A regional bomb-disposal unit needs a tracked robot with an arm. It goes up to a suspect bag or device, looks at it, lifts it or aims a disruptor at it while the technician stays behind cover. The work is in flats, stations and trains, so the robot has to climb ordinary stairs and turn in corridors. Two people lift it out of a van. It works in rain and is hosed down afterwards. The operator must see both the surroundings and whatever the arm holds. A robot that fails near a device is dragged back on a line.

The maker is a small machine shop that buys in drives and electronics. Its tooling money covers two dedicated moulds at most, and two fitters assemble everything with hand tools.

| Need | Target or limit |
|---|---|
| Volume | 40 a year |
| Build cost | under €25,000 |
| Stowed, arm and aerial off | 750 x 550 x 220 mm |
| Mass, ready for use | 50 kg at most |
| Speed on the flat | at least 5 km/h |
| Stairs | 180 mm rise, 280 mm going |
| Arm's reach from its shoulder | at least 1.3 m |
| Load in the hand | 2 kg at full reach, 4.5 kg close in |
| Slope in hand before tipping, arm loaded | 10 degrees |
| Objects gripped | up to 100 mm across |
| Load on the deck | 250 N |
| Recovery pull | 420 N |
| Running time; recharge | 4 h; overnight, 10 h |
| Supply | 25.2 V battery |
| Sealing | IP65 |
| Disruptor | the unit's own, recoilless, 45 mm barrel; clear line ahead and behind |
| Stop button | cuts drive power despite one failed contact |
| Lost radio link | all drives stopped within 1 s |

---

**Stairs against a 750 mm van shelf**

Stair nosings lie √(180² + 280²) = 333 mm apart. To ride smoothly the robot should span two pitches, 666 mm. A single track that long, on wheels 190 mm across the cleats, makes the robot 856 mm long. That breaks the 750 mm limit.

So the main tracks have a 480 mm wheelbase and are 670 mm long overall. Two tracked flippers turn about the front axle. Laid forward, they put their tip wheels 259 mm ahead, and the supported length grows to about 735 mm. Folded back, they lie within the tracks' length.

The flippers could sit outside the tracks, with the hull 344 mm wide all along. With 32 mm belts, width is then at least 344 + 2 × 78 + 2 × 32 = 564 mm, over the limit. I put them inboard and narrow the front of the hull to 250 mm, which keeps the robot at 500 mm.

**What the tracks and flippers must push**

I plan on 36.5 kg, or 358 N. The stairs slope at 33 degrees, but the hull pitches more steeply over a nosing, so I size for 45. That takes 358 × sin 45° / 2 × 0.081 m = 10.3 N m a track, and perhaps 14 with losses. Each 200 W gearmotor gives 9 N m continuously and 22 at peak, so climbing is a short duty. At 190 rpm the track runs at 1.6 m/s, or 5.8 km/h.

The flippers may have to lift the front about the rear axle. With all the weight over the front axle, the tips carry 358 × 480/739 = 233 N, which is 60 N m at 259 mm. The drive gives 65. A friction limiter slips at 90 N m, so a fall onto the flippers doesn't reach the gears in full.

The cross shaft is 20 mm 7075 at its ends. The spur pair is case-hardened steel, and a bridge carries the pinion's outer end to spare the motor's shaft.

**A sealed hull without a casting**

A cast hull would need a pattern and then machining of every seat. The two moulds are already spent on the track and the flipper belt, which can't be cut from stock. The hull is therefore milled from 6061 plate, with 3.5 mm walls and a 2.5 mm floor. The main wheels are turned nylon, bogie frames milled acetal, flat metal covers laser-cut.

Foam 3 mm thick seals the deck, squeezed to 2 mm on metal stops. The rear axles and the flipper shaft leave the hull through lip seals. Tensioning a track by sliding its axle would need a slot in the wall, which is hard to seal. Instead each rear axle runs in a round eccentric carrier on an O-ring. Its 6 mm throw, turned 40 degrees either way, moves the axle 3.9 mm.

**Where the arm stands and how it aims**

The arm is a module on the front deck, held by two dowels, two knobs and two wing screws. It lifts off for the van, and the flippers support it when it reaches ahead.

The arm could do without a turret and let the tracks aim it. But one degree of skid moves a hand 1.44 m away by 25 mm, beside a device. A turret of ±90 degrees avoids that.

**Torque along the arm**

The links are 465 and 585 mm, and the pads grip about 0.4 m beyond the wrist. I estimate 2.3 kg for the upper arm, 2.5 for the forearm and 2 for the hand.

- Shoulder: 28 N m for the 2 kg load plus 51 for the arm is 79. The drive gives 100.
- Elbow: 19 + 24 = 43 N m. The drive gives 55.
- Wrist: 4.5 kg close in asks 17.5 + 2.9 = 20.4 N m. With a 50:1 reducer set the drive would give 20, which leaves no margin. With the elbow's 100:1 set it gives 38, at half the speed.
- Turret: on a 10 degree slope, 79 × sin 10° = 14 N m. The drive gives 24.

The arm tubes are drawn 6061, 50 x 1.5 mm. At the shoulder's 157 N m peak they see 157,000/2,690 = 58 MPa. Even tripled at a pin's hole, that is 175 MPa, below the 240 at which 6061-T6 yields.

**Joints that fit inside the arm**

A motor in line with a joint's axis would stick out some 100 mm sideways. With a worm, the elbow's and the wrist's motors lie inside the tubes, and the shoulder's in a can behind its case. A worm alone would carry 55 N m on a wheel of 24 mm pitch radius, about 2,300 N on bronze teeth. So the worm takes only the first, light step, and a 100:1 strain wave set carries the load. At the elbow, 0.07 N m × 24 × 100 = 168 N m before losses, so an overall efficiency of one third is enough. At the wrist, a third of 0.048 × 24 × 100 = 115 N m is 38.

Complete hollow actuators would be simpler. At a guessed €4,000 each, three would take half the build cost. I buy component sets and machine the housings. Elbow and wrist share reducer set, worm, wheel, shaft and caps, and one link hub serves three places.

**The hand and the disruptor**

A self-locking M8 screw inside the sealed head pulls a plunger, and two parallelograms keep the jaws parallel. They open to 2 × (20 + 78 × sin 49° − 19) = 120 mm. At about 100 N a finger, 45 N is held with any friction above 0.23.

When the jaws stand wide open side by side, the outer one comes 168 mm from the forearm's axis. With the disruptor's ring 170 mm out, that jaw would reach into its line. The ring therefore sits at 210 mm, which clears the barrel by 210 − 168 − 23 = 19 mm, and behind, the line passes the elbow. The lamp stands above the ring, so that ring, bush and lamp stay within the tracks' width when the arm is folded.

**Two views for the operator**

One camera sits beside the gripper and another on a pan-tilt head, 566 mm above the ground. The mast stands on a close-wound spring, so that a door frame bends it over instead of breaking it. Driving cameras and lamps look out through both ends of the hull.

**Power, stop and leads**

The battery holds 25.2 V × 21 Ah = 529 Wh, or 132 W for four hours. It lies low in the hull and is charged in place at 3 A, in about 7 h.

Two relays in series feed the drives, each on its own contact of the stop button. A welded contact then can't keep the drives live. Spring brakes close when power goes. The mast's camera stays live, on a 12 V supply that the stop doesn't cut. Its two servos would stay live too, so they have their own 12 V converter behind both relays, for one more wire up the mast.

Leads for each motor, brake and encoder would all have to pass the shoulder. Instead, four like driver boards sit along the arm. Only a 4 mm power lead and a 3 mm data lead run through shoulder, elbow and wrist, inside a 13 mm bore.

**Building and servicing it**

The flipper drive is lowered into the open hull and its shaft slid through. Flippers, front wheels, track cartridges and tracks follow, then electronics, deck and battery. The arm's sections are built on the bench and joined on the platform. Four screws free a tube's socket from its housing and give access to motor and worm. Each track drive comes out sideways as one cartridge.

**Check against the brief**

- Volume and cost: not costed; the parts list must be priced at 40 a year before release. Stock-cut pieces, only two moulds, reducer component sets and shared joint parts serve the aim.
- Stowed size: met, 670 x 500 x 190 mm.
- Mass: 36.5 kg estimated. Adding up the pieces comes nearer 42, still under 50; to be weighed. Two people carry 21 kg each, but the nose still needs handles like the tail's. At 42 kg the flippers need 69 N m to lift the front, above their rating but below the limiter's 90. That stays open until the gearmotor's maker allows 30 × 69/65 = 32 N m for a lift, or a stronger one is chosen.
- Speed: met by calculation, 5.8 km/h.
- Stairs: span and peak torque suffice (16 of 22 N m at 42 kg); grip and heating to be tested.
- Corridors: it turns on the spot within √(670² + 500²) = 836 mm, flippers folded and arm upright; the unit must name its narrowest.
- Reach: met, 1.44 m.
- Hand load: 2 kg met by calculation, though the shoulder's reducer set then carries 79 N m against a nominal 67; at this low speed it bears 108 on average. 4.5 kg close in is met by calculation: it asks 20.4 N m of the wrist's 38, and with both links upright the elbow and the shoulder bear no more than that. With the forearm level, the elbow's 55 N m hold 4.5 kg only up to (55 − 24)/44 = 0.7 m from the elbow; its set has a nominal 47 N m, but at this low speed it bears 75 on average.
- Tipping: missed at full reach to the side, where I estimate only 2 degrees left. The computer stops moves that would leave under 10, which holds 2 kg within about 1.3 m there. To be tested. The miss stays open: either the tracks move outward, for which the 550 mm leave 25 a side, or the unit agrees to that shorter reach.
- Grip: met, 120 mm.
- Deck load: met by calculation. 250 N on one point in the middle bends the 3 mm deck 2 to 3 mm, at some 55 MPa under a 40 mm foot; 5754-H22 sheet yields at 130.
- Recovery pull: met by calculation, 210 N on each of a handle's two M5 screws, which in A2-70 yield at 14.2 × 450 = 6,400 N. With the brakes closed, the pull drags 42 kg at a friction of up to 420/412 = 1.0.
- Running time: to be tested. Recharge: about 7 h, met by calculation.
- Supply: met, 25.2 V.
- IP65: to be tested.
- Disruptor: the 45 mm ring fits. Its mass isn't given and isn't in the sums above, so the arm's torque with it is to be tested; the unit must state that mass, as the computer's tipping limit has to count it. The line ahead is met, 19 mm clear of the widest jaw. Behind, the line runs 214 mm beside the turret's axis and passes the aerial by 214 − 142 − 32 = 40 mm with the turret straight, but it would meet it with the arm turned 5 to 13 degrees to the right. With the disruptor on, the computer therefore doesn't let the turret rest between 2 and 16 degrees on that side, and the tracks make up the difference. Nothing in the ring senses the disruptor, so the operator must enter it at the console, with its mass. The aerial stands 499 mm from the turret's axis, 16.5 degrees off straight back. At the two limits that puts it 499 × sin 18.5° = 158 and 499 × sin 32.5° = 268 mm beside the axis, so 214 − 158 − 32 = 24 and 268 − 214 − 32 = 22 mm stay clear: met by calculation, but the limit itself is left to the computer's software and is to be tested. The unit fires from its own box, which the computer can't hold back, so the console warns if the turret has been stopped between those limits. The line behind also runs above the right track. With the arm stretched level ahead it is 250 mm above the ground, and clears the track by 250 − 190 − 23 = 37 mm. Tilted up, it falls by 466 × tan 4° = 33 mm between the shoulder and the rear axle, so beyond about 4 degrees it is missed: it meets the track. To aim higher, the operator must first raise the elbow; with the upper arm upright, the line stays clear up to 40 degrees.
- Stop button: met by the two relays, for tracks, flippers, arm and the mast's two small servos.
- Lost link: left to the computer's software, which isn't part of this design: it must open both relays early enough for all drives to stand still within 1 s of the link's loss; to be tested.

One weakness lies outside the table. To change the battery, the arm comes off, the platform is stood on its side and four screws are undone. That buys a low, sealed pack that is charged in place, but the unit must still say whether it needs to swap packs on a job.

design.py (build123d, millimetres) builds the pieces and their assembly, and ends with product, the parts list, where each made piece names the folder of its shop programs. Its other words: bodies: what moves as one, the first standing still; joins: how the copies of a body hold; joints: a tree, each at 0 in the pose drawn; loops: pins that close a linkage; couples: gears, screws, belts and cables; cables: drawn only; order: each copy with the way it comes from, and how far; show: about six seconds of the product at work; carries: the load of its use; yearly: how many are made in a year; spec: the ratings, loads, sizes and flows of such a product; drives: what moves each axis; tools: tool points with their payload. Part 1 of 6:

FILE: design.py
"""Tracked bomb-disposal robot with flippers, a five-axis arm with gripper, and a pan-tilt camera mast. The front is -x, the left side -y."""

import math
from collections import defaultdict
from contextlib import contextmanager
from functools import cache

from build123d import *


FLIPPER_DROOP, UPPER_ARM_RISE, FOREARM_RISE, HAND_DROOP, FINGER_ANGLE, PAN, TILT = 5, 7, 17, 11, 40, -30, 15

# Threads, keys and fits
PITCH = {2.5: 0.45, 3: 0.5, 4: 0.7, 5: 0.8, 6: 1, 8: 1.25}
CLEARANCE = {2.5: 2.9, 3: 3.4, 4: 4.5, 5: 5.5, 6: 6.6}
COUNTERBORE = {3: 6.5, 4: 8, 5: 10, 6: 11}
LEAD_IN, PLAY, TIGHT, COVER_T = 0.5, 0.03, 0.005, 2.5  # chamfer; what a spigot's radius lacks, and a k6 seat's has over; all flat covers
REGISTER = 0.005  # what the radius lacks of a spigot that centres a strain wave set, and of a journal that slides into its bearing: h5 in H6
BACKLASH, SLIT_W, BOND, STRIP_GAP = 0.12, 3, 0.05, 0.5  # BOND: the play of a seat that is glued
KEY_W, KEY_L, LONG_KEY, PINION_KEY, LIMITER_KEY_W = 6, 18, 32, 25, 8
KEYS = {4: (4, 2.5, 1.8), 6: (6, 3.5, 2.8), 8: (7, 4, 3.3)}  # DIN 6885 A, by width: height, depth in the shaft and in the hub
SEAT_GRIP, PLASTIC_GRIP = 0.02, 0.08  # what a bearing's seat lacks: N7 in aluminium, and more in acetal
GASKET_T, GASKET_GAP, FOAM_T, FOAM_GAP, O_RING_D, O_RING_GAP = 1, 0.8, 3, 2, 1.5, 1.15  # free and squeezed
BEARINGS = {"7000": (10, 26, 8, 15.1), "6904": (20, 37, 9, 24.5), "6004": (20, 42, 12, 27), "6800": (10, 19, 5, 12.9), "6000": (10, 26, 8, 15.1), "6704": (20, 27, 4, 22.3),
            "71803": (17, 26, 5, 19.9), "6804": (20, 32, 7, 23.8), "6808": (40, 52, 7, 43.8)}  # bore, outside, width, inner ring
CIRCLIPS = {19: (18, 1.2, 2.5, 3.9, 2)}  # DIN 471: groove, thickness, back, lugs and their eyes
SNAP_RING = (39, 1.5, 2.3, 4)  # SW 40, which is no higher than a 6808's inner ring: groove, thickness, width and gap
KEYING = {"mast": 90, "power": 130, "data": 170, "payload": 210, "charge": 250}  # the angle from a connector's master key to its coding key

# Running gear; sizes across the robot are measured from its middle plane
AXLE_X, AXLE_Z = 240, 95
TRACK_Y, TRACK_W, TRACK_TEETH, TRACK_BAND = 212.5, 75, 147, 30
BELT_PITCH, BELT_BACK, CLEAT_PITCH, CLEAT_H, CLEAT_PHASE = 10, 5, 30, 10, 26
CORD_D, CORD_EDGE = 0.8, 2  # the belts' aramid cord, and the rubber beside its last turn
WHEEL_TEETH, WHEEL_W, WHEEL_HUB_W, WHEEL_BORE, WHEEL_CAP_D, CAP_T = 51, 50, 24, 54, 62, 5
SPOKES, SLOT_W, SLOT_PATH = 24, 7, ((42, 0), (57, -8.5), (71, -22))  # radius and angle along a slot
CAP_CIRCLE, REAR_CAP_SCREWS, FRONT_CAP_SCREWS = 23, 12, 8
WHEEL_IN, WHEEL_OUT = TRACK_Y - WHEEL_HUB_W / 2, TRACK_Y + WHEEL_HUB_W / 2
FLIPPER_Y, FLIPPER_W, FLIPPER_TEETH, FLIPPER_CLEAT_H, TIP_TEETH, GUIDE_W, PULLEY_HUB_W = 154, 32, 90, 8, 24, 5, 20
FLIPPER_ARM_Y, FLIPPER_ARM_T, TIP_BEARING = 128, 8, 7
ROAD_X, ROAD_Z, ROAD_D, ROAD_W, ROAD_GAP, BOGIE_T = -41, 54.5, 74, 22, 15, 12
BOGIE_OUTLINE = [(ROAD_X, 76), (63, 104), (80, 104), (152, 56), (152, 38), (0, 38), (ROAD_X, 33)]
ROAD_HUB_D, ROAD_HUB_W = 34, 24  # the bogie's hub, which reaches into both road wheels
BOGIE_SCREWS, BOGIE_DOWELS, INSERT_D, INSERT_L = [(98, 52), (126, 52), (104, 72)], [(90, 84), (142, 49)], 10, 14
BOGIE_POCKETS = [(4, 80), (22, 85), (40, 90), (58, 94), (76, 94), (94, 84), (112, 72)]  # x and top of each
CARRIER_D, CARRIER_IN, CARRIER_OUT, TRACK_MOTOR_CIRCLE = 76, 146, 186, 26
ECCENTRIC, CARRIER_SWING, CARRIER_FLANGE_R = 6, 40, 53  # the rear axle's throw in its carrier, which turns to move it 3.9 each way and so tensions the track
CARRIER_LOCKS = [(47.5, 20, 20), (47.5, 157, 160), (44.5, 265, 270)]  # each screw's radius and angle, in line with a slot of the wheel, and the middle of its slot in the flange
REAR_BEARINGS_Y, FRONT_BEARING_Y, HUB_BEARINGS_Y = (150, 164), 104, (162, 211)
SPUR_MODULE, PINION_TEETH, GEAR_TEETH, GEAR_Y, GEAR_W, BULKHEAD_Y, BULKHEAD_T = 1.5, 20, 48, 74, 14, 40, 10
SPUR_SPAN = SPUR_MODULE * (PINION_TEETH + GEAR_TEETH) / 2
GEAR_BORE, PINION_W, PINION_BORE, PINION_HUB = 40.05, 16, 12, 21  # the pinion's hub reaches so far from the middle of its teeth
SPUR_HRC, SPUR_CASE, GRIND_STOCK = 60, 0.4, 0.1  # the spur pair's hardened case, and what is left a side on the faces that are ground
BULKHEAD_SCREWS_X, BULKHEAD_SHIM, FLIPPER_MOTOR_CIRCLE, FLIPPER_READER_R = (-255, -233, -211, -189, -167), 0.5, 21, 29
PINION_BEARING_Y, BRIDGE_SCREWS = 83, [(x, y) for x in (53.5, 64.5) for y in (-26, 26)]
BRIDGE_RIB_Y, BRIDGE_RIB_T, TIE_DOWEL_X, TIE_SCREW_X = 17, 8, 54, 64.5  # the ribs that tie the pinion's bridge to the side wall

# Hull
HULL_END, NOSE_Y, TAIL_Y, STEP_X, BELLY_Z, BELLY_R, DECK_Z, DECK_T = 300, 125, 172, 75, 40, 40, 140, 3
WALL, FLOOR_Z, FRAME_Z, BOSS_Z, CORNER_R, BOSS_CORNER_R = 3.5, 42.5, 47, 50, 10.5, 8.2
LEDGES = [(264, FLOOR_Z), (271, 44.5), (276, FRAME_Z), (282, BOSS_Z), (286, 54), (289, 57), (291, 60), (293, 63), (294, 67), (HULL_END, 73), (HULL_END, 121)]  # reach and height of the steps inside the round ends
STOP_Z, RIM_Z = DECK_Z - DECK_T, DECK_Z - DECK_T - FOAM_GAP  # the deck is screwed down on stops, over the gasket's seat
DECK_SCREWS = [(x, s * y) for x, y in ((-293, 80), (-245, 116), (-155, 119), (81, 146), (158, 166), (200, 165), (293, 160), (293, 80)) for s in (-1, 1)]
LIFTING_EYES = [(293, -160), (293, -80)]
DECK_BLANKS = [(232, 0), (254, 0), (290, 0), (290, 64), (290, 120), (264, 146), (259, -76)]  # spare threads, closed by set screws
MODULE_Y, MODULE_DOWEL_X, MODULE_KNOB_X, MODULE_THUMB_X = 104, -95, -38, 22
BATTERY_X, BATTERY_SIZE, BATTERY_SCREWS = -30, (224, 176, 64), (95, 70)
BATTERY_PLUG_AT, BATTERY_PLUG_SCREWS, BATTERY_SOCKET = (-10, -58), [(0, -19), (0, 19)], (12, 24, 10)
HATCH_SEAL, HATCH_LAP, HATCH_FRAME = 4.5, 8, 10.5  # how far gasket, hatch and frame reach beyond the battery's opening
HATCH_SCREWS = [(x, s * MODULE_Y) for x in (MODULE_DOWEL_X, MODULE_THUMB_X) for s in (-1, 1)]
SIDE_SCREWS, BREATHER = [(-62, NOSE_Y, 82), (-24, NOSE_Y, 82), (102, TAIL_Y, 124)], (-140, 90)
TAIL_SCREWS, SERIAL_PLATE_AT, SERIAL_PLATE_SIZE = [(s * 90, z) for s in (-1, 1) for z in (102, 129)], (-136, 122), (30, 13, 0.5)
TRAY_X, TRAY_SIZE, TRAY_SCREWS = 148, (104, 304, 3), [(x, y) for x in (118, 172) for y in (-122, 122)]
DRIVE_Y, COMPUTER_Y, POWER_BOARD_Y = (-128, -82, -36), 113, 30
POWER_BOARD, POWER_BOARD_HOLES, JOINT_BOARD, JOINT_BOARD_HOLES, BOARD_T = (100, 84), (45, 37), 73, 22, 1.6
JOINT_BOARD_CORNER, JOINT_BOARD_BORE, DRIVER_Y, BOARD_RISE = 36, 15, 22.5, 6
GAP_PAD_T = BOARD_RISE + 1  # free; the board squeezes it
POWER_PORTS = {"battery": (-41, 3), "left": (-27, -35), "right": (-9, -35), "flippers": (9, -35), "arm": (27, -35), "stop": (44, -12), "switch": (44, 2), "charge": (44, 16),
               "computer": (-33, 37), "radio": (-22, 37), "mast": (-11, 37), "payload": (0, 37), "coils": (11, 37), "front": (22, 37), "rear": (33, 37), "enable": (44, -26)}
FUSE_AT = (-41, -17)
JOINT_PORTS = {"in": (-29, 6), "data in": (-31, -7), "out": (29, -6), "data out": (31, 7), "motor": (0, 31), "second motor": (0, -31), "encoder": (0, 13), "second encoder": (0, -13),
               "camera": (11.5, -29)}
BEZEL_Z, BEZEL_SIZE, WINDOW_T, CAMERA_Y, LAMP_Y = 116, (136, 32, 3), 1.5, -48, (22, 46)
BEZEL_SCREWS, HANDLE_Y, HANDLE_Z = [(-22, 0), (-2, 0)], 100, (86, 122)
ANTENNA_X, ANTENNA_Y, ANTENNA_Z, ANTENNA_SCREWS_Z, FEED_Z = 310, 142, (135, 383, 520), (89, 101), 113
FIN_Z, PLATE_SIZE = (88, 97, 106, 115), (64, 30, 0.5)
RAIL_X, RAIL_Y, RAIL_SIZE, RAIL_SCREWS_X, STUDS = 195, 64, (180, 22, 3), (-75, 0, 75), [(275, -102), (275, 102)]
BIG_SOCKETS, SMALL_SOCKET, CAPPED_SOCKETS, STOP_BUTTON = [(61, -20), (70, 20)], (48, -58), [(76, 60), (118, 138)], (165, 143)
MAIN_SWITCH = (198, -142)

# Arm base and turret
BASE_FRONT, BASE_REAR, BASE_Y, BASE_TOP, APRON_END, APRON_T, GUSSET_T = -226, -112, 120, 208, 34, 6, 6
BASE_SOCKETS_Y, BASE_SOCKETS_Z = (-60, -12, 36), 174
BASE_COVER_SCREWS = [(x, y) for x in (-216, -124) for y in (-109, 109)]
TURRET_X, TURRET_SEAT_Z, TURRET_CIRCLE, TURRET_OUT_CIRCLE, TURRET_IN_CIRCLE = -168, 195, 37, 20, 12.75
TURRET_BELT = (5, 30, 14, 53)  # HTD 5M: pitch, teeth of both pulleys and of the belt
TURRET_PULLEY_Z, MOTOR_PLATE_Z, MOTOR_PLATE_SCREW, TURRET_BOARD_Y = 150.5, 163, 42, -77
TURRET_SWING, TURRET_STOP, TURRET_RING, TURRET_READER = 90, (50, 50), (75, 83), (46.5, -130)  # the stop pin's and the read head's radius and angle
TABLE_Z, TABLE_TOP, TABLE_R = 210, 223, 58
CASE_SCREWS = [(-24, -38), (-46, -8), (-58, -38), (-60, -8)]
FOOT_T, FOOT_SCREWS, MAST_SOCKET, PINCH_Y = 16, [(30, 4), (30, -45)], (46, -62), -116
FOOT_BOSS_R, LEAD_WINDOW_AT, LEAD_WINDOW, WINDOW_SEAL = 13.5, (-55, 231.5), (18, 9), 3  # the leads' way from the mast foot into the shoulder case, and its gasket's width

# Shoulder: y as in the robot, x and z from its axis
SHOULDER_X, SHOULDER_Z, BARREL_R, CASE_NEAR, CASE_FAR, CASE_REAR, BARREL_END, SHOULDER_WORM_Y = -226, 289, 45, -72, 2, 50, 50, -25
CASE_POCKET_Y, SPLINE_Y, CUP_Y, ROLLER_Y, SPLINE_CIRCLE, SHOULDER_WHEEL_TEETH = -44, 4, 35.8, 40, 37.5, 26
SHOULDER_MODULE, SHOULDER_WORM_D, SHOULDER_WHEEL_R, NEAR_BEARING_Y, FAR_BEARING_Y = 1.25, 16, 18.1, -46, -12
CASE_COVER_SCREWS = [(-39, -60), (43, -48), (-28, 28), (28, 28)]
CAN_D, CAN_L = 54, 122

# Links and worm joints
UPPER_ARM, FOREARM, TUBE_D, TUBE_WALL = 465, 585, 50, 1.5
TUBE_SEAT = TUBE_D + 0.4  # room for a drawn tube's tolerance, and for glue
HUB_Y, HUB_R, HUB_T, HUB_FLOOR, NECK_X, SLEEVE_D, SLEEVE_END, TUBE_START, SLEEVE_PIN = 59, 46, 56, 6, 66, 55, 125, 80, 100
HUB_COVER_SCREWS, HUB_COVER_END = [(-29.5, 29.5), (-29.5, -29.5), (54, 24), (54, -24)], 60
RIM_SCREWS, RIM_SCREWS_Z, NECK_SCREWS = range(70, 300, 44), 3.5, [(61, 10), (61, 43)]
OUTPUT_CIRCLE, OUTPUT_SCREWS, OUTPUT_PINS, PILOT_D = 15, 8, 4, 22
OUTPUT_FLANGE_D, OUTPUT_SEAL_D = 45, 55  # for a rotary shaft seal 45 x 55 x 7, DIN 3760
WORM_MODULE, WORM_D, WHEEL_TEETH_ARM, MOTOR_SEAT, MOTOR_EAR, CABLE_WAY = 2, 18, 24, 40, 19, 19.5
WORM_SPAN, SHOULDER_WORM_SPAN = (WORM_D + WORM_MODULE * WHEEL_TEETH_ARM) / 2, (SHOULDER_WORM_D + SHOULDER_MODULE * SHOULDER_WHEEL_TEETH) / 2
HOUSING_T, HOUSING_NECK, SOCKET_L, SOCKET_FLANGE, SOCKET_PIN, SOCKET_SCREW = 56, 58, 37, 5, 22, 22.5
CAP_D, CAP_SEAT, CAP_FLOOR, CAP_SPIGOT_D, JOINT_BEARING_Z, WORM_WHEEL_W, READER_R = 73, 16, 18.5, 56, 6, 8, 22.5
TRUMPET_SEAT, TRUMPET_TOP, TRUMPET_D, TRUMPET_FLARE, CODE_RING_D = 17.5, 22.8, 28, 5, 35  # like the cap's, its heights are from the worm's plane
CAP_SCREW_R, CAP_SCREW_ANGLES, LEAD_ANGLE, CLIP_D, CLIP_REACH = 33, (-26, 90, 206), 220, 7.5, 8  # the last screw also holds the leads' clip
FLAT_SPLINE_Z, FLAT_SPLINE_T, FLAT_SET_L, FLAT_BOSS_T, FLAT_HUB_Z = 15, 7, 17, 3, (13.2, 19.5)  # the flat strain wave sets, from the worm's plane
OUTPUT_SHIFT = FLAT_SPLINE_Z + FLAT_SET_L - CUP_Y  # elbow and wrist share the shoulder's output bearing and its flanges
CABLE_TUBE_D, INPUT_BORE, GENERATOR_BORE, GENERATOR_FLAT, WHEEL_SEAT, WHEEL_FLAT = 14, 15, 19, 8.7, 22, 10.2
SIDE_CAP_SCREWS = [(41.5, -30), (36, 21), (0, 41.5), (-36, 21), (-42, -56), (18, -51.5)]
WORM_BEARINGS_Z, WORM_SHIM = (-30, 28), 0.5
TANG_W, TANG_PLAY, WORM_TANG_PLAY = 4, 0.02, 0.12  # the slot for a motor's tang, and what the tang lacks a side: behind a gearbox, and in a worm
HOLDER_T, HOLDER_RING, HOLDER_RING_R, HOLDER_LAMP, TOOL_D, BUSH_D = 13, (-6, 210), 32, (45, 210), 45, 49
HOLDER_ARM_T, HOLDER_TOP, HOLDER_STEP, HOLDER_STEP_Y = 8, 36, 11, (115, 125)  # the holder's arm, and its step forward beside the hand's hub
HOLDER_S, TOOL_LEAD_S = FOREARM - HOUSING_NECK - SOCKET_FLANGE - HOLDER_ARM_T, 450
SIGHT_Y, SIGHT_L, SIGHT_H, SIGHT_SCREWS = 76, 34, 28, [(0, -10), (0, 10)]

# Hand: z runs along it from the wrist's axis, the fingers open along x
ROLL_END, ROLL_D, GRIP_CAN_D, HEAD_Z, HEAD_ROOT = 186, 60, 56, 246, 249
ROLL_MOTOR_Z, SLIP_RING_Z, ROLL_BEARINGS_Z, HOME_R, GRIP_MOTOR_Z, HEAD_SPIGOT = 110, 122, (152, 169), 21.7, 205, 8
FINGER_PIVOT, GUIDE_OFFSET, BAR_L, BAR_T, JAW_T, BAR_STAYS = (20, 275), (-11, 16), 78, 3, 8, (40, 60)
FINGER_RANGE = (-0.7, 49)  # of the bars, from shut with the pads pressed to wide open
CRANK_R, CRANK_SQUARE, PULL_L, PULL_X = 15, 24, 12, 4.5  # the cranks stand square to the pull when the bars are 24 degrees open
PLUNGER_D, PLUNGER_L, PLUNGER_THREAD, GRIP_SCREW_M, GRIP_SCREW_END = 12, 33.5, 22.5, 8, 245
JAW_FACE, JAW_TIP, PAD_T, PAD_L, CHEEK_GAP, CHEEK_Y = -17, 62, 2, 38, 7.2, 12
JAW_PINS, CAMERA_BACK_SCREWS = [(22, -10), (30, -10)], [(-14, 0), (14, 0)]
HAND_CAMERA_Y, HAND_CAMERA_D, HAND_CAMERA_Z, SADDLE_Z, SADDLE_T = -66, 64, (145, 251), 167, 19

# Mast: z as in the robot
MAST_AT, MAST_D, SPRING_Z, SPRING_WIRE, PAN_Z, PAN_D, YOKE_Z, TILT_Z = (11, -98), 24, (271, 343), 4, 430, 56, 480, 566
SPIGOT_L, SPIGOT_RELIEF, SPIGOT_THREAD, SPIGOT_ROOT, LINER_D, LINER_BORE = 21, 6, 22, 17, 13, 10  # the spring's end turns are screwed on threads of their own pitch
YOKE_GAP, YOKE_ARM, CAMERA_BOX, SHELL_WALL = 27, 12, (-30, 46, 26, 24), 3  # camera: rear, front, half width, half height
YOKE_SINK = 4  # the counterbores of both servos' screws, which end short of the lead's way
SERVO_D, SERVO_L, SERVO_RISE, SERVO_CIRCLE, SERVO_OUT_CIRCLE = 38, 20, 4, 16, 8.5

UP, DOWN = (Align.CENTER, Align.CENTER, Align.MIN), (Align.CENTER, Align.CENTER, Align.MAX)
X, Y, Z = Vector(1, 0, 0), Vector(0, 1, 0), Vector(0, 0, 1)


# ---------------------------------------------------------------- features that many pieces share
def at(point, out=Z, along=None):
    """A place whose z points out of the work."""
    return Plane(origin=point, x_dir=along, z_dir=out).location


def polar(radius, degrees):
    return radius * math.cos(math.radians(degrees)), radius * math.sin(math.radians(degrees))


def bolt_circle(radius, count, z, out=Z, start=0):
    return [at((*polar(radius, start + 360 * k / count), z), out) for k in range(count)]


def radial(radius, count, z, start=0):
    """Places round a cylinder, looking outward."""
    return [at((*polar(radius, a), z), Vector(*polar(1, a), 0), Z) for a in (start + 360 * k / count for k in range(count))]


def on_level(points, z, out=Z):
    return [at((x, y, z), out) for x, y in points]


def half_section(*corners):
    """The outline that a turned piece is revolved from: corners (r, z), or (r, z, chamfer)."""
    points = []
    for k, corner in enumerate(corners):
        here = Vector(corner[0], 0, corner[1])
        if len(corner) == 2:
            points.append(here)
            continue
        for other in (corners[k - 1], corners[(k + 1) % len(corners)]):
            points.append(here + (Vector(other[0], 0, other[1]) - here).normalized() * corner[2])
    return Face(Wire.make_polygon(points))


def ring_section(bore, outside, low, high, edge=0.3):
    inner = [(bore / 2, high, edge), (bore / 2, low, edge)] if bore else [(0, high), (0, low)]
    return half_section((outside / 2, low, edge), (outside / 2, high, edge), *inner)


def drill(places, d, depth, lead_in=0):
    with Locations(*places):
        Cylinder(d / 2, depth, align=DOWN, mode=Mode.SUBTRACT)
        if lead_in:
            Cone(d / 2, d / 2 + lead_in, lead_in, align=DOWN, mode=Mode.SUBTRACT)


def tap(places, m, depth):
    """A blind thread, drilled three pitches deeper."""
    drill(places, m, depth)
    drill(places, m - PITCH[m], depth + 3 * PITCH[m])


def countersink(places, m, depth):
    """For ISO 10642."""
    drill(places, CLEARANCE[m], depth, 1.12 * m - CLEARANCE[m] / 2)


def counterbore(places, m, sink, depth):
    drill(places, CLEARANCE[m], depth)
    drill(places, COUNTERBORE[m], sink)


def seat_d(size, grip=SEAT_GRIP):
    return BEARINGS[size][1] - grip


def keyseat(radius, z, length=KEY_L, width=KEY_W):
    """The outline of a key in the floor of its seat, on the +x side of a shaft."""
    with BuildSketch(Plane((radius - KEYS[width][1], 0, z), Z, X)) as seat:
        SlotOverall(length, width)
    return seat.sketch


def keyway(radius, width=KEY_W):
    reach = radius + KEYS[width][2]
    with Locations((reach / 2, 0, 0)):
        Box(reach, width, 600, mode=Mode.SUBTRACT)


def flat(radius, low, high, mode=Mode.SUBTRACT, size=(4, 20)):
    """A flat on the +x side of a shaft; added, it is the flat in a bore."""
    with Locations((radius, 0, low)):
        Box(*size, high - low, align=(Align.MIN, Align.CENTER, Align.MIN), mode=mode)


def rounded(outline, radius):
    """The outline with its outer corners rounded, as a cutter of that radius leaves a pocket."""
    return Sketch([Face(face.outer_wire().offset_2d(-radius).offset_2d(radius)) for face in outline.faces()])


def two_circles(r1, r2, span):
    """The outline of a taut band round two circles, at the origin and along +x."""
    lean = math.degrees(math.asin((r1 - r2) / span))
    far = lambda a: Vector(span, 0) + Vector(polar(r2, a))
    with BuildSketch() as band:
        with BuildLine():
            ThreePointArc(polar(r1, 90 - lean), (-r1, 0), polar(r1, lean - 90))
            Line(polar(r1, lean - 90), far(lean - 90))
            ThreePointArc(far(lean - 90), far(0), far(90 - lean))
            Line(far(90 - lean), polar(r1, 90 - lean))
        make_face()
    return band.sketch


def gear_outline(module, teeth):
    """Involute teeth of 20 degrees, one of them on +x."""
    pitch_r, involute = module * teeth / 2, lambda a: math.tan(a) - a
    base, root, tip = pitch_r * math.cos(math.radians(20)), pitch_r - 1.25 * module, pitch_r + module
    half = lambda r: math.degrees((math.pi * module / 2 - BACKLASH) / 2 / pitch_r + involute(math.radians(20)) - involute(math.acos(min(base / r, 1))))
    flank, step, edges = (max(base, root), (max(base, root) + tip) / 2, tip), 360 / teeth, []
    for a in (k * step for k in range(teeth)):
        for way in (-1, 1):
            edges.append(Edge.make_three_point_arc(*(polar(r, a + way * half(r)) for r in flank)))
            if base > root:
                edges.append(Edge.make_line(polar(root, a + way * half(root)), polar(base, a + way * half(root))))
        edges.append(Edge.make_line(polar(tip, a - half(tip)), polar(tip, a + half(tip))))
        edges.append(Edge.make_line(polar(root, a + half(root)), polar(root, a + step - half(root))))
    return Face(Wire(edges))


def worm_gap(module, teeth, worm_d, z, outside):
    """The gap on +x that a right-handed worm rolls into its wheel, z beside the middle plane, out to that radius."""
    wheel_r, worm_r, flank = module * teeth / 2, worm_d / 2, math.tan(math.radians(20))
    root = math.sqrt((worm_r + 1.25 * module) ** 2 - z ** 2) - worm_r

    def point(depth, side, touching=True):
        y = worm_r + depth
        r = math.hypot(y, z)
        along = module / 2 * math.atan2(z, y) + side * (math.pi * module / 4 + BACKLASH / 2 - (r - worm_r) * flank)
        contact = depth / (module / 2 * z / r ** 2 + side * flank * y / r) if touching else 0
        return Vector(wheel_r - depth, contact, z).rotate(Axis.Z, math.degrees((along - contact) / wheel_r))

    left, right = ([point(root + (wheel_r - outside - root) * k / 4, side) for k in range(5)] for side in (-1, 1))
    floor = [left[0], point(root, -1, False), point(root, 1, False), right[0]]
    return Wire([Edge.make_spline(left[::-1]), *(Edge.make_line(*ends) for ends in zip(floor, floor[1:])), Edge.make_spline(right), Edge.make_line(right[-1], left[-1])])


def worm_wheel_rim(module, teeth, worm_d, width, outside):
    """Throated teeth about z = 0, which wrap the worm and touch it along a line; one of them stands on +x."""
    gap = Solid.make_loft([worm_gap(module, teeth, worm_d, (width + 1) * k / 4, outside + 0.3) for k in range(-2, 3)])
    with BuildPart() as rim:
        Cylinder(outside, width)
        Torus((module * teeth + worm_d) / 2, worm_d / 2 - module, mode=Mode.SUBTRACT)
        with PolarLocations(0, teeth, start_angle=180 / teeth):
            add(gap, mode=Mode.SUBTRACT)
    return rim.part


def worm_grooves(module, worm_d, half_length):
    """The turns of a right-handed single-start groove, which lies on +x at z = 0."""
    lead, root, out = math.pi * module, worm_d / 2 - 1.25 * module, worm_d / 2 + module + 0.3
    half = lambda r: lead / 4 + (r - worm_d / 2) * math.tan(math.radians(20))
    section = half_section((root, -half(root)), (out, -half(out)), (out, half(out)), (root, half(root)))
    turn = Solid.sweep(section, Wire([Edge.make_helix(lead, lead, worm_d / 2)]), is_frenet=True)
    count = math.ceil(half_length / lead + 0.4)
    return [Pos(0, 0, k * lead) * turn for k in range(-count, count)]


class Belt:
    """A toothed belt round two wheels: the larger at the origin, the smaller along +x. Its teeth are round."""

    def __init__(self, pitch, big, small, teeth):
        self.pitch, self.teeth, self.length, self.span = pitch, teeth, pitch * teeth, pitch * teeth / 3
        self.r1, self.r2 = pitch * big / math.tau, pitch * small / math.tau
        for _ in range(20):
            self.lean = math.asin((self.r1 - self.r2) / self.span)
            self.span = (self.length - math.pi * (self.r1 + self.r2) - 2 * self.lean * (self.r1 - self.r2)) / 2 / math.cos(self.lean)
        self.under = 0.117 * pitch  # from the cords to the wheels' lands

    def outline(self, lift):
        return two_circles(self.r1 - self.under + lift, self.r2 - self.under + lift, self.span)

    def cord(self):
        """The layer of cord on the pitch line."""
        return self.outline(self.under + CORD_D / 2) - self.outline(self.under - CORD_D / 2)

    def station(self, s):
        """The place on the belt's inner face, s along it anticlockwise from -x; its x points outward."""
        s %= self.length
        way, s = (1, s) if s <= self.length / 2 else (-1, self.length - s)
        wrap, straight = self.r1 * (math.pi / 2 + self.lean), self.span * math.cos(self.lean)
        angle = math.pi + min(s, wrap) / self.r1 + max(s - wrap - straight, 0) / self.r2
        share = min(max((s - wrap) / straight, 0), 1)
        radius = self.r1 + share * (self.r2 - self.r1) - self.under
        return Pos(share * self.span + radius * math.cos(angle), way * radius * math.sin(angle)) * Rot(0, 0, way * math.degrees(angle))

    def stations(self, start, step):
        return [self.station(start + k * step) for k in range(round(self.length / step))]

    def inside(self, start):
        """The room within the belt's teeth."""
        with BuildSketch() as room:
            add(self.outline(0))
            with Locations(*(place * Pos(0.05 * self.pitch, 0) for place in self.stations(start, self.pitch))):
                Circle(0.28 * self.pitch, mode=Mode.SUBTRACT)
        return room.sketch

    def small_wheel_turn(self, start):
        """The angle at which a groove of the smaller wheel stands."""
        return max(self.stations(start, self.pitch), key=lambda place: place.position.X).orientation.Z


def land_radius(pitch, teeth):
    return round(pitch * teeth / math.tau - 0.117 * pitch, 2)


def belt_grooves(pitch, teeth):
    """The grooves of a belt wheel, one of them on +y."""
    with BuildSketch() as grooves:
        with PolarLocations(land_radius(pitch, teeth) + 0.06 * pitch, teeth, start_angle=90):
            Circle(0.31 * pitch)
    return grooves.sketch


TRACK = Belt(BELT_PITCH, WHEEL_TEETH, WHEEL_TEETH, TRACK_TEETH)
FLIPPER = Belt(BELT_PITCH, WHEEL_TEETH, TIP_TEETH, FLIPPER_TEETH)
TURRET_DRIVE = Belt(*TURRET_BELT)
TRACK_START, FLIPPER_START = -TRACK.r1 * math.pi / 2, FLIPPER.r1 * math.radians(90 - FLIPPER_DROOP)  # a tooth on top of the front wheel
TURRET_START = -TURRET_DRIVE.r1 * math.pi / 2
BAND_EDGE = TRACK_BAND / 2 + 0.5
TOOTH_H, RIM_DROP = 2.5, 2.7  # under the lands: the belts' guiding faces, and the wheels' plain rims


# ---------------------------------------------------------------- hull and deck
def hull_plan(inset=0):
    half = [(inset - HULL_END, NOSE_Y - inset), (STEP_X + inset, NOSE_Y - inset), (STEP_X + inset, TAIL_Y - inset), (HULL_END - inset, TAIL_Y - inset)]
    with BuildSketch() as plan:
        Polygon(*[(x, -y) for x, y in half], *half[::-1], align=None)
        if not inset:
            fillet([v for v in plan.vertices() if abs(v.X - STEP_X) < 1 and abs(v.Y) < NOSE_Y + 1], CORNER_R)
            fillet([v for v in plan.vertices() if abs(v.X) > HULL_END - 1 or abs(v.Y) > TAIL_Y - 1], 5)
    return plan.sketch


def wall_boss(x, y, radius):
    """A round boss that is tied to the nearest wall."""
    turn = 180 if x < 20 - HULL_END or STEP_X < x < STEP_X + 10 else 0 if x > HULL_END - 20 else math.copysign(90, y)
    with BuildSketch() as boss:
        with Locations(Pos(x, y) * Rot(0, 0, turn) * Pos(15, 0)):
            SlotCenterToCenter(30, 2 * radius)
    return boss.sketch


def battery_bay(beyond):
    """The opening in the belly, and what lies round it.."""
    with BuildSketch() as bay:
        with Locations((BATTERY_X, 0)):
            RectangleRounded(BATTERY_SIZE[0] + 2 + 2 * beyond, BATTERY_SIZE[1] + 2 + 2 * beyond, 11 + beyond)
    return bay.sketch


def hatch_plan(gap):
    with BuildSketch() as plan:
        add(battery_bay(HATCH_LAP))
        with Locations(*((x, y - math.copysign(8, y)) for x, y in HATCH_SCREWS)):
            SlotCenterToCenter(16, 18, rotation=90)
    return Face(plan.face().outer_wire().offset_2d(-gap)) if gap else plan.sketch


@cache
def hull_room(level):
    """The plan of the room inside, above one of the ledges.."""
    reach, z = LEDGES[level]
    with BuildSketch() as room:
        add(hull_plan(WALL))
        add([wall_boss(x, y, 5.5) for x, y in DECK_SCREWS], mode=Mode.SUBTRACT)
        for s in (-1, 1):
            add([wall_boss(x, s * MODULE_Y, 6.5) for x in (MODULE_DOWEL_X, MODULE_KNOB_X, MODULE_THUMB_X)], mode=Mode.SUBTRACT)
            with Locations((AXLE_X + 10, s * TAIL_Y)):
                RectangleRounded(120, 22, 3, mode=Mode.SUBTRACT)
            if level < len(LEDGES) - 1:  # the front bearings' bosses end at the last ledge
                with Locations((-AXLE_X, s * (FRONT_BEARING_Y + 16))):
                    RectangleRounded(54, 40, 3, mode=Mode.SUBTRACT)
        Rectangle(2 * reach, 2 * TAIL_Y, mode=Mode.INTERSECT)
        if z < FRAME_Z:
            add([battery_bay(HATCH_FRAME), *(wall_boss(x, y, 11.5) for x, y in HATCH_SCREWS)], mode=Mode.SUBTRACT)
            with Locations((BATTERY_X - BATTERY_SIZE[0] / 2 - HATCH_FRAME, 0)):  # the frame's front is a rib from wall to wall
                Rectangle(3, 2 * NOSE_Y, mode=Mode.SUBTRACT)
    return rounded(room.sketch, CORNER_R if z < FRAME_Z else BOSS_CORNER_R)


def belly_profile():
    with BuildSketch(Plane.XZ) as side:
        with Locations((0, BELLY_Z)):
            Rectangle(2 * HULL_END, 200, align=(Align.CENTER, Align.MIN))
        fillet(side.vertices().group_by(Axis.Y)[0], BELLY_R)
    return side.sketch


def axle(side, x):
    """A wheel's axis: z runs outward from the middle plane."""
    return at((x, 0, AXLE_Z), side * Y, X)


def carrier_axis(side):
    """In the middle of its travel it lies under the rear axle: z runs outward, y down."""
    return at((AXLE_X, 0, AXLE_Z - ECCENTRIC), side * Y, side * X)


def carrier_screws(side, z):
    """In the carrier's own frame."""
    return [at((side * x, -up, z)) for x, up in (polar(radius, angle) for radius, angle, _ in CARRIER_LOCKS)]


def on_tail_wall(points, side, y=TAIL_Y):
    """Places (x, z) on the side of the hull's wide part, looking outward."""
    return [at((x, side * y, z), side * Y) for x, z in points]


def bridge_ties(x, z=NOSE_Y):
    """Where the bridge's two ribs meet the side wall, in the flipper shaft's frame."""
    return on_level([(x, s * BRIDGE_RIB_Y) for s in (-1, 1)], z)


def hull_end(end):
    """The middle of a bezel's seat: x runs across, y up."""
    return at((end * HULL_END, 0, BEZEL_Z), end * X, end * Y)


def module_points():
    return [(x, s * MODULE_Y) for x in (MODULE_DOWEL_X, MODULE_KNOB_X, MODULE_THUMB_X) for s in (-1, 1)]


def deck_stops(gap):
    with BuildSketch() as stops:
        for points, radius in ((DECK_SCREWS, 3.5), (module_points(), 4.5)):
            with Locations(*points):
                Circle(radius + gap)
    return stops.sketch


def side_screws():
    return [at((x, s * y, z), s * Y) for x, y, z in SIDE_SCREWS for s in (-1, 1)] + [at((HULL_END, y, z), X) for y, z in TAIL_SCREWS]


def make_hull():
    with BuildPart() as hull:
        with BuildSketch(Plane.XY.offset(BELLY_Z)):
            add(hull_plan())
        extrude(amount=RIM_Z - BELLY_Z)
        extrude(belly_profile(), 2 * TAIL_Y, both=True, mode=Mode.INTERSECT)
        for level, (_, z) in enumerate(LEDGES):
            extrude(Pos(0, 0, z) * hull_room(level), RIM_Z - z, dir=Z, mode=Mode.SUBTRACT)
        extrude(Pos(0, 0, RIM_Z) * deck_stops(0), FOAM_GAP, dir=Z)
        for outline, depth in ((hatch_plan(0), COVER_T), (battery_bay(HATCH_SEAL), COVER_T + FOAM_GAP), (battery_bay(0), BOSS_Z - BELLY_Z)):
            extrude(Pos(0, 0, BELLY_Z) * outline, depth, dir=Z, mode=Mode.SUBTRACT)
        tap(on_level(HATCH_SCREWS, BELLY_Z + COVER_T, -Z), 4, 10)
        with Locations(*on_level(TRAY_SCREWS, FLOOR_Z)):
            Cylinder(5, BOSS_Z + 2 - FLOOR_Z, align=UP)
        tap(on_level(TRAY_SCREWS, BOSS_Z + 2), 4, 6)
        tap(on_level(DECK_SCREWS, STOP_Z), 4, 10.5)
        drill(on_level([(x, y + math.copysign(11.5, y)) for x, y in module_points()], RIM_Z), 10, RIM_Z - BOSS_Z)  # they lighten the bosses
        drill(on_level([(x, BULKHEAD_Y + BULKHEAD_T / 2) for x in BULKHEAD_SCREWS_X], BELLY_Z, -Z), 4.8, FLOOR_Z - BELLY_Z)  # wide, so that the bulkhead can follow its shaft
        for s in (-1, 1):
            tap(on_level([(MODULE_KNOB_X, s * MODULE_Y), (MODULE_THUMB_X, s * MODULE_Y)], STOP_Z), 6, 15)
            drill([at((MODULE_DOWEL_X, s * MODULE_Y, STOP_Z))], 6 + BOND, 11)
            rear, front = carrier_axis(s) * Pos(0, 0, TAIL_Y), axle(s, -AXLE_X) * Pos(0, 0, NOSE_Y)
            drill([rear], CARRIER_D, 13, 1)
            tap([rear * p for p in carrier_screws(s, 0)], 5, 7)
            drill([front], seat_d("6004"), NOSE_Y - FRONT_BEARING_Y, 1)
            drill([front], 35, 25)
            drill(on_tail_wall(BOGIE_SCREWS, s), CLEARANCE[6], WALL)
            drill(on_tail_wall(BOGIE_DOWELS, s), 8 + BOND, WALL + 2)
            with BuildSketch(Plane.XZ.offset(s * TAIL_Y)):  # cooling grooves
                with Locations(*((140, z) for z in FIN_Z)):
                    SlotOverall(70, 5)
            extrude(amount=1.5, both=True, mode=Mode.SUBTRACT)
            drill([hull_end(s) * Pos(CAMERA_Y, 0)], 22, WALL + 2)
            drill([hull_end(s) * Pos(y, 0) for y in LAMP_Y], 16, WALL + 2)
            drill([hull_end(s) * Pos(*p) for p in BEZEL_SCREWS], 3, WALL)
            drill([at((HULL_END, s * HANDLE_Y, z), X) for z in HANDLE_Z], CLEARANCE[5], WALL + 2)
        for x, d in ((TIE_DOWEL_X, 4 + BOND), (TIE_SCREW_X, CLEARANCE[4])):
            drill([axle(1, -AXLE_X) * p for p in bridge_ties(x)], d, WALL)
        drill(side_screws(), 3, WALL + 4)
        drill([at((HULL_END, *BREATHER), X)], 12, WALL + 10)  # M12 x 1
        drill([at((HULL_END, ANTENNA_Y, z), X) for z in ANTENNA_SCREWS_Z], CLEARANCE[5], WALL + 10)
        drill([at((HULL_END, ANTENNA_Y, FEED_Z), X)], 6, WALL + 10)
    return hull.part


def make_battery_hatch():
    """The pack is screwed to it, and leaves with it through the belly.."""
    with BuildPart() as hatch:
        extrude(hatch_plan(0.3), COVER_T, dir=Z)
        drill(on_level(HATCH_SCREWS, 0, -Z), CLEARANCE[4], COVER_T)
        drill([Pos(BATTERY_X, 0) * p for p in on_level(board_holes(*BATTERY_SCREWS), 0, -Z)], CLEARANCE[4], COVER_T)
    return hatch.part


def make_hatch_gasket():
    with BuildPart() as gasket:
        extrude(battery_bay(HATCH_SEAL - 0.1) - battery_bay(0), FOAM_T, dir=Z)
    return gasket.part


def make_deck():
    with BuildPart() as deck:
        extrude(hull_plan(), DECK_T, dir=Z)
        countersink(on_level([p for p in DECK_SCREWS if p not in LIFTING_EYES], DECK_T), 4, DECK_T)
        drill(on_level(LIFTING_EYES, DECK_T), CLEARANCE[4], DECK_T)
        drill(on_level(module_points(), DECK_T), CLEARANCE[6], DECK_T)
        drill(on_level(BIG_SOCKETS, DECK_T), 20, DECK_T)  # M20 x 1
        drill(on_level([SMALL_SOCKET, *CAPPED_SOCKETS, STOP_BUTTON, MAIN_SWITCH], DECK_T), 16, DECK_T)  # M16 x 1
        drill(on_level([*STUDS, *((RAIL_X + x, RAIL_Y) for x in RAIL_SCREWS_X)], DECK_T), CLEARANCE[4], DECK_T)
        drill([Pos(BATTERY_PLUG_AT) * p for p in on_level(BATTERY_PLUG_SCREWS, DECK_T)], CLEARANCE[4], DECK_T)  # under the arm's base
        drill(on_level(DECK_BLANKS, DECK_T), 4, DECK_T)
    return deck.part


def make_deck_gasket():
    """Soft closed-cell foam: it asks 0.15 N a mm of the deck, which bows by less than 0.1 between its screws.."""
    with BuildPart() as gasket:
        extrude(hull_plan(), FOAM_T, dir=Z)
        for opening in (hull_room(len(LEDGES) - 1), deck_stops(0.1)):
            extrude(opening, FOAM_T, dir=Z, mode=Mode.SUBTRACT)
    return gasket.part


def make_payload_rail():
    with BuildPart() as rail:
        with BuildSketch():
            RectangleRounded(*RAIL_SIZE[:2], 3)
        extrude(amount=RAIL_SIZE[2])
        countersink(on_level([(x, 0) for x in RAIL_SCREWS_X], RAIL_SIZE[2]), 4, RAIL_SIZE[2])
    return rail.part


def make_payload_stud():
    with BuildPart() as stud:
        revolve(half_section((0, 0), (15, 0, 0.3), (15, 8, 1), (0, 8)), Axis.Z)
        countersink([at((0, 0, 8))], 4, 8)
    return stud.part


def make_bezel():
    with BuildPart() as bezel:
        with BuildSketch():
            RectangleRounded(*BEZEL_SIZE[:2], 5)
            with Locations((CAMERA_Y, 0)):
                RectangleRounded(30, 24, 8, mode=Mode.SUBTRACT)
            with Locations((sum(LAMP_Y) / 2, 0)):
                RectangleRounded(48, 22, 5, mode=Mode.SUBTRACT)
        extrude(amount=BEZEL_SIZE[2])
        drill(on_level(BEZEL_SCREWS, BEZEL_SIZE[2]), CLEARANCE[3], BEZEL_SIZE[2])
    return bezel.part


def make_window():
    with BuildPart() as window:
        with BuildSketch():
            RectangleRounded(*BEZEL_SIZE[:2], 5)
        extrude(amount=WINDOW_T)
        drill(on_level(BEZEL_SCREWS, WINDOW_T), CLEARANCE[3], WINDOW_T)
    return window.part


def blank_plate(length, width, t):
    with BuildPart() as plate:
        with BuildSketch():
            RectangleRounded(length, width, 2)
        extrude(amount=t)
    return plate.part


def make_rating_plate():
    return blank_plate(*PLATE_SIZE)


def make_serial_plate():
    return blank_plate(*SERIAL_PLATE_SIZE)


def make_antenna_mount():
    """It holds a TNC bulkhead socket. z as in the robot; x from the antenna's axis."""
    back, top, foot = HULL_END - ANTENNA_X, ANTENNA_Z[0], ANTENNA_SCREWS_Z[0] - 6
    with BuildPart() as mount:
        with BuildSketch(Plane.XY.offset(foot)):
            Circle(9)
            with Locations((back / 2, 0)):
                Rectangle(-back, 18)
        extrude(amount=top - foot)
        tap([at((back, 0, z), -X) for z in ANTENNA_SCREWS_Z], 5, 9)
        drill([at((0, 0, top))], 10, 11)  # M10 x 1
        drill([at((0, 0, top))], 9, top - FEED_Z + 5)  # the coaxial lead's way
        drill([at((back, 0, FEED_Z), -X)], 8, -back)
    return mount.part


def tray_holes():
    drives = [(x, y) for y in DRIVE_Y for x in (-42, 42)]
    computer = [(x, COMPUTER_Y + y) for x in (-46, 46) for y in (-30, 30)]
    board = [(a * POWER_BOARD_HOLES[0], POWER_BOARD_Y + b * POWER_BOARD_HOLES[1]) for a in (-1, 1) for b in (-1, 1)]
    return drives, computer, board


def make_electronics_tray():
    with BuildPart() as tray:
        with BuildSketch():
            RectangleRounded(*TRAY_SIZE[:2], 8)
            with Locations((0, POWER_BOARD_Y)):
                RectangleRounded(76, 64, 8, mode=Mode.SUBTRACT)
            with Locations((-3, COMPUTER_Y)):
                RectangleRounded(40, 52, 8, mode=Mode.SUBTRACT)
        extrude(amount=TRAY_SIZE[2])
        countersink(on_level([(x - TRAY_X, y) for x, y in TRAY_SCREWS], TRAY_SIZE[2]), 4, TRAY_SIZE[2])
        drill(on_level(sum(tray_holes(), []), TRAY_SIZE[2]), 3, TRAY_SIZE[2])
    return tray.part


def board_holes(x, y):
    return [(a * x, b * y) for a in (-1, 1) for b in (-1, 1)]


def make_power_board():
    with BuildPart() as board:
        with BuildSketch():
            RectangleRounded(*POWER_BOARD, 3)
        extrude(amount=BOARD_T)
        drill(on_level(board_holes(*POWER_BOARD_HOLES), BOARD_T), 3.2, BOARD_T)
        drill([at((*FUSE_AT, BOARD_T))], 2.4, BOARD_T)  # the fuse holder's peg
    return board.part


def make_joint_board():
    with BuildPart() as board:
        with BuildSketch():
            RectangleRounded(JOINT_BOARD, JOINT_BOARD, JOINT_BOARD_CORNER)
            Circle(JOINT_BOARD_BORE / 2, mode=Mode.SUBTRACT)  # the hollow shaft's leads rise through it
        extrude(amount=BOARD_T)
        drill(on_level(board_holes(JOINT_BOARD_HOLES, JOINT_BOARD_HOLES), BOARD_T), 3.2, BOARD_T)
    return board.part


# ---------------------------------------------------------------- tracks and wheels; z is across the robot
def cleats(belt, start, height):
    with BuildSketch() as row:
        with Locations(*belt.stations(start, CLEAT_PITCH)):
            Polygon((BELT_BACK - 1, -2.7), (BELT_BACK + height, -1.5), (BELT_BACK + height, 1.5), (BELT_BACK - 1, 2.7), align=None)
    return row.sketch


def belt_cord(belt, width):
    """Wound in close turns from one edge, by which it stands in the mould.."""
    with BuildPart() as cord:
        extrude(Pos(0, 0, width / 2) * belt.cord(), width - CORD_EDGE, dir=-Z)
    return cord.part


def make_track_cord():
    return belt_cord(TRACK, TRACK_W)


def make_flipper_cord():
    return belt_cord(FLIPPER, FLIPPER_W)


def make_track():
    """The wheels' teeth run in its sunk band."""
    with BuildPart() as track:
        extrude(TRACK.outline(BELT_BACK), TRACK_W / 2, both=True)
        extrude(cleats(TRACK, TRACK_START - CLEAT_PHASE, CLEAT_H), TRACK_W / 2, both=True)
        extrude(TRACK.outline(-TOOTH_H), TRACK_W / 2, both=True, mode=Mode.SUBTRACT)
        extrude(TRACK.inside(TRACK_START), BAND_EDGE, both=True, mode=Mode.SUBTRACT)
        extrude(Pos(0, 0, -BAND_EDGE) * TRACK.outline(0), TRACK_W, dir=-Z, mode=Mode.SUBTRACT)
        add(make_track_cord(), mode=Mode.SUBTRACT)
    return track.part


def make_track_strip():  # one of the band's two guiding edges is bonded in, so that the mould's core can leave
    with BuildPart() as strip:
        with BuildSketch(Plane.XY.offset(-TRACK_W / 2)):
            add(TRACK.outline(0))
            add(TRACK.outline(-TOOTH_H), mode=Mode.SUBTRACT)
            with Locations((TRACK.span / 2, TRACK.r1)):  # its ends meet here
                Rectangle(STRIP_GAP, 20, mode=Mode.SUBTRACT)
        extrude(amount=TRACK_W / 2 - BAND_EDGE)
    return strip.part

def make_flipper_belt():
    with BuildPart() as belt:
        extrude(FLIPPER.outline(BELT_BACK), FLIPPER_W / 2, both=True)
        extrude(cleats(FLIPPER, FLIPPER_START, FLIPPER_CLEAT_H), FLIPPER_W / 2, both=True)
        extrude(FLIPPER.outline(-TOOTH_H), FLIPPER_W / 2, both=True, mode=Mode.SUBTRACT)
        for s in (-1, 1):  # a guide rib stays in the middle
            extrude(Pos(0, 0, s * GUIDE_W / 2) * FLIPPER.inside(FLIPPER_START), FLIPPER_W, dir=s * Z, mode=Mode.SUBTRACT)
        add(make_flipper_cord(), mode=Mode.SUBTRACT)
    return belt.part


def spoke_slots():
    with BuildSketch() as slots:
        with PolarLocations(0, SPOKES):
            SlotArc(Edge.make_three_point_arc(*(polar(*p) for p in SLOT_PATH)), SLOT_W)
    return slots.sketch


def mirrored(half):
    return [*half, *((r, -z, *rest) for r, z, *rest in half[::-1])]


def wheel_section():
    land = land_radius(BELT_PITCH, WHEEL_TEETH)
    return half_section(*mirrored([(WHEEL_BORE / 2, -WHEEL_HUB_W / 2, LEAD_IN), (36, -WHEEL_HUB_W / 2), (70, -WHEEL_W / 2), (land - RIM_DROP, -WHEEL_W / 2, 0.5),
                                   (land - RIM_DROP, -TRACK_BAND / 2), (land, -TRACK_BAND / 2)]))


def make_wheel():
    """Oil-filled cast nylon. Its spiral spokes give under a knock."""
    with BuildPart() as wheel:
        revolve(wheel_section(), Axis.Z)
        extrude(spoke_slots(), WHEEL_W, both=True, mode=Mode.SUBTRACT)
        extrude(belt_grooves(BELT_PITCH, WHEEL_TEETH), WHEEL_W, both=True, mode=Mode.SUBTRACT)
        keyway(WHEEL_BORE / 2)
    return wheel.part


def guide_groove(teeth):
    land = land_radius(BELT_PITCH, teeth)
    return [(land, -FLIPPER_W / 2), (land, -GUIDE_W / 2 - 0.5), (land - RIM_DROP, -GUIDE_W / 2 - 0.5)]


def pulley_section():
    return half_section(*mirrored([(WHEEL_BORE / 2, -PULLEY_HUB_W / 2, LEAD_IN), (62, -PULLEY_HUB_W / 2), (70, -FLIPPER_W / 2), *guide_groove(WHEEL_TEETH)]))


def make_flipper_pulley():
    with BuildPart() as pulley:
        revolve(pulley_section(), Axis.Z)
        extrude(spoke_slots(), FLIPPER_W, both=True, mode=Mode.SUBTRACT)
        extrude(belt_grooves(BELT_PITCH, WHEEL_TEETH), FLIPPER_W, both=True, mode=Mode.SUBTRACT)
        keyway(WHEEL_BORE / 2)
    return pulley.part


def spoke_windows():
    """Six windows between the spokes of a small wheel."""
    with BuildSketch() as window:
        Polygon((12.5, -3.2), (26.5, -10.5), (26.5, 10.5), (12.5, 3.2), align=None)
        fillet(window.vertices(), 3.2)
    with BuildSketch() as windows:
        with PolarLocations(0, 6, start_angle=30):
            add(window.sketch)
    return windows.sketch


def tip_wheel_section():
    seat, width = seat_d("6800", PLASTIC_GRIP), BEARINGS["6800"][2]
    face = TIP_BEARING + width
    return half_section(*mirrored([(8, -TIP_BEARING), (seat / 2, -TIP_BEARING), (seat / 2, -face, 0.3), (29, -face), (29, -FLIPPER_W / 2, 0.5), *guide_groove(TIP_TEETH)]))


def make_tip_wheel():
    with BuildPart() as wheel:
        revolve(tip_wheel_section(), Axis.Z)
        extrude(spoke_windows(), FLIPPER_W, both=True, mode=Mode.SUBTRACT)
        extrude(belt_grooves(BELT_PITCH, TIP_TEETH), FLIPPER_W, both=True, mode=Mode.SUBTRACT)
    return wheel.part


def road_wheel_section(relief):
    """It is dished round the bogie's hub; relief: how far the dish's floor lies behind the boss that bears on the inner ring."""
    boss, bore, dish = (ROAD_HUB_W - ROAD_GAP) / 2, 5 - PLASTIC_GRIP / 2, ROAD_HUB_D / 2 + 1.5
    floor = [(7.3, boss), (7.3, boss + relief)] if relief else []
    return half_section((bore, boss, 0.3), *floor, (dish, boss + relief), (dish, 0), (ROAD_D / 2, 0, 1), (ROAD_D / 2, ROAD_W, 1.5), (30, ROAD_W, 1), (30, ROAD_W - 5), (bore, ROAD_W - 5, 0.3))


def make_road_wheel():
    with BuildPart() as wheel:
        revolve(road_wheel_section(1.5), Axis.Z)
        extrude(spoke_windows(), ROAD_W, both=True, mode=Mode.SUBTRACT)
    return wheel.part


def make_road_axle():
    end = ROAD_GAP / 2 + ROAD_W - 5
    with BuildPart() as pin:
        revolve(ring_section(0, 10 + 2 * TIGHT, -end, end, LEAD_IN), Axis.Z)
        tap([at((0, 0, end)), at((0, 0, -end), -Z)], 6, 11)
    return pin.part


def make_left_bogie():
    """Side guard and road wheels' arm, in the robot's own coordinates. Two dowels take its load; the screws only hold it to the wall."""
    outer, hub = TRACK_Y + BOGIE_T / 2, at((ROAD_X, -TRACK_Y, ROAD_Z), Y)
    hub_faces = [hub * turn * Pos(0, 0, ROAD_HUB_W / 2) for turn in (Rot(0, 0, 0), Rot(180, 0, 0))]
    on_wall = lambda points: [at((x, -TAIL_Y, z), Y) for x, z in points]
    with BuildSketch() as outline:
        with BuildLine():
            Polyline(*BOGIE_OUTLINE)
            ThreePointArc(BOGIE_OUTLINE[-1], (ROAD_X - 21.5, ROAD_Z), BOGIE_OUTLINE[0])
        make_face()
    with BuildPart() as frame:
        extrude(Plane.XZ.offset(TAIL_Y) * outline.sketch, outer - TAIL_Y, dir=-Y)
        with Locations((STEP_X, -TAIL_Y, 0)):  # the flipper and the inner road wheel pass here
            Box(200, outer - BOGIE_T - TAIL_Y, 200, align=(Align.MAX, Align.MAX, Align.MIN), mode=Mode.SUBTRACT)
        with BuildSketch(Plane.XZ.offset(outer)):
            for x, top in BOGIE_POCKETS:
                with Locations((x, (top + 44) / 2)):
                    RectangleRounded(13, top - 44, 4.5)
        extrude(amount=-8, mode=Mode.SUBTRACT)
        drill(on_wall(BOGIE_SCREWS), 14, O_RING_GAP)  # for O-rings 10 x 1.5
        drill(on_wall(BOGIE_SCREWS), 9.2, INSERT_L + 3)  # the inserts cut their own thread
        drill(on_wall(BOGIE_DOWELS), 8 + BOND, 28)
        with Locations(hub):
            Cylinder(ROAD_HUB_D / 2, ROAD_HUB_W)
        drill(hub_faces, seat_d("6000", PLASTIC_GRIP), BEARINGS["6000"][2], 0.3)
        drill(hub_faces[:1], 22, ROAD_HUB_W)
    return frame.part


def make_right_bogie():
    with BuildPart() as frame:
        add(mirror(make_left_bogie(), Plane.XZ, mode=Mode.PRIVATE))
    return frame.part


CARRIER_FACE, CARRIER_RIM, O_RING_Y, CARRIER_SPIGOT = TAIL_Y + 6.7, TAIL_Y + 5, 165, 161


def carrier_section():
    """What is turned about the spigot's axis."""
    r, low, high = CARRIER_D / 2 - PLAY, O_RING_Y - 1.1, O_RING_Y + 1.1
    return half_section((9, CARRIER_IN), (r - 1, CARRIER_IN), (r - 1, CARRIER_SPIGOT), (r, CARRIER_SPIGOT + 1), (r, low), (r - O_RING_GAP, low), (r - O_RING_GAP, high), (r, high), (r, TAIL_Y), (CARRIER_FLANGE_R, TAIL_Y, 0.3),
                        (CARRIER_FLANGE_R, CARRIER_RIM, 0.5), (CARRIER_D / 2, CARRIER_RIM), (CARRIER_D / 2, CARRIER_FACE), (22 + ECCENTRIC, CARRIER_FACE), (22 + ECCENTRIC, CARRIER_OUT), (9, CARRIER_OUT))


def make_bearing_carrier():
    """An eccentric. A hook spanner turns it from above the deck, and a straight key reaches its three screws through the wheel's slots.."""
    off = Pos(0, -ECCENTRIC)
    with BuildPart() as carrier:
        revolve(carrier_section(), Axis.Z)
        for radius, low, high in ((21, CARRIER_FACE, CARRIER_OUT), (30.5, CARRIER_IN, CARRIER_SPIGOT)):  # both ends are round the axle
            with BuildSketch(Plane.XY.offset(low)):
                Circle(CARRIER_D / 2)
                with Locations(off):
                    Circle(radius, mode=Mode.SUBTRACT)
            extrude(amount=high - low, mode=Mode.SUBTRACT)
        drill([off * at((0, 0, CARRIER_IN), -Z)], seat_d("6004"), REAR_BEARINGS_Y[1] + 12 - CARRIER_IN, LEAD_IN)
        drill([off * at((0, 0, CARRIER_OUT))], 35, 7.5, LEAD_IN)
        drill([off * at((0, 0, CARRIER_OUT))], 32, CARRIER_OUT - REAR_BEARINGS_Y[1])
        with BuildSketch(Plane.XY.offset(TAIL_Y)):
            for radius, _, middle in CARRIER_LOCKS:  # 5 degrees longer than the swing, so that one carrier fits both sides
                SlotArc(Edge.make_three_point_arc(*(polar(radius, k * (CARRIER_SWING + 5) - middle) for k in (-1, 0, 1))), CLEARANCE[5])
            with PolarLocations(CARRIER_FLANGE_R, 2, -100, 40):  # the spanner's notches
                SlotOverall(8, 5)
        extrude(amount=CARRIER_RIM - TAIL_Y, mode=Mode.SUBTRACT)
        drill([off * p for p in bolt_circle(TRACK_MOTOR_CIRCLE, 4, CARRIER_FACE, start=45)], CLEARANCE[5], CARRIER_FACE - CARRIER_IN)
    return carrier.part


def make_rear_axle():
    (low, high), end, seat = REAR_BEARINGS_Y, WHEEL_OUT - 1, 10 + TIGHT
    with BuildPart() as shaft:
        revolve(half_section((0, 126), (8.98, 126, LEAD_IN), (8.98, low), (seat, low, LEAD_IN), (seat, low + 12), (12.5, low + 12), (12.5, high), (seat, high), (seat, CARRIER_OUT + 1.5, LEAD_IN),
                             (8.98, CARRIER_OUT + 1.5), (8.98, end, LEAD_IN), (0, end)), Axis.Z)
        for z in (136, TRACK_Y):
            extrude(keyseat(9, z), KEY_W, mode=Mode.SUBTRACT)
        tap([at((0, 0, end))], 6, 12)
    return shaft.part


def cap_places(count, z):
    return bolt_circle(CAP_CIRCLE, count, z, start=180 / count)
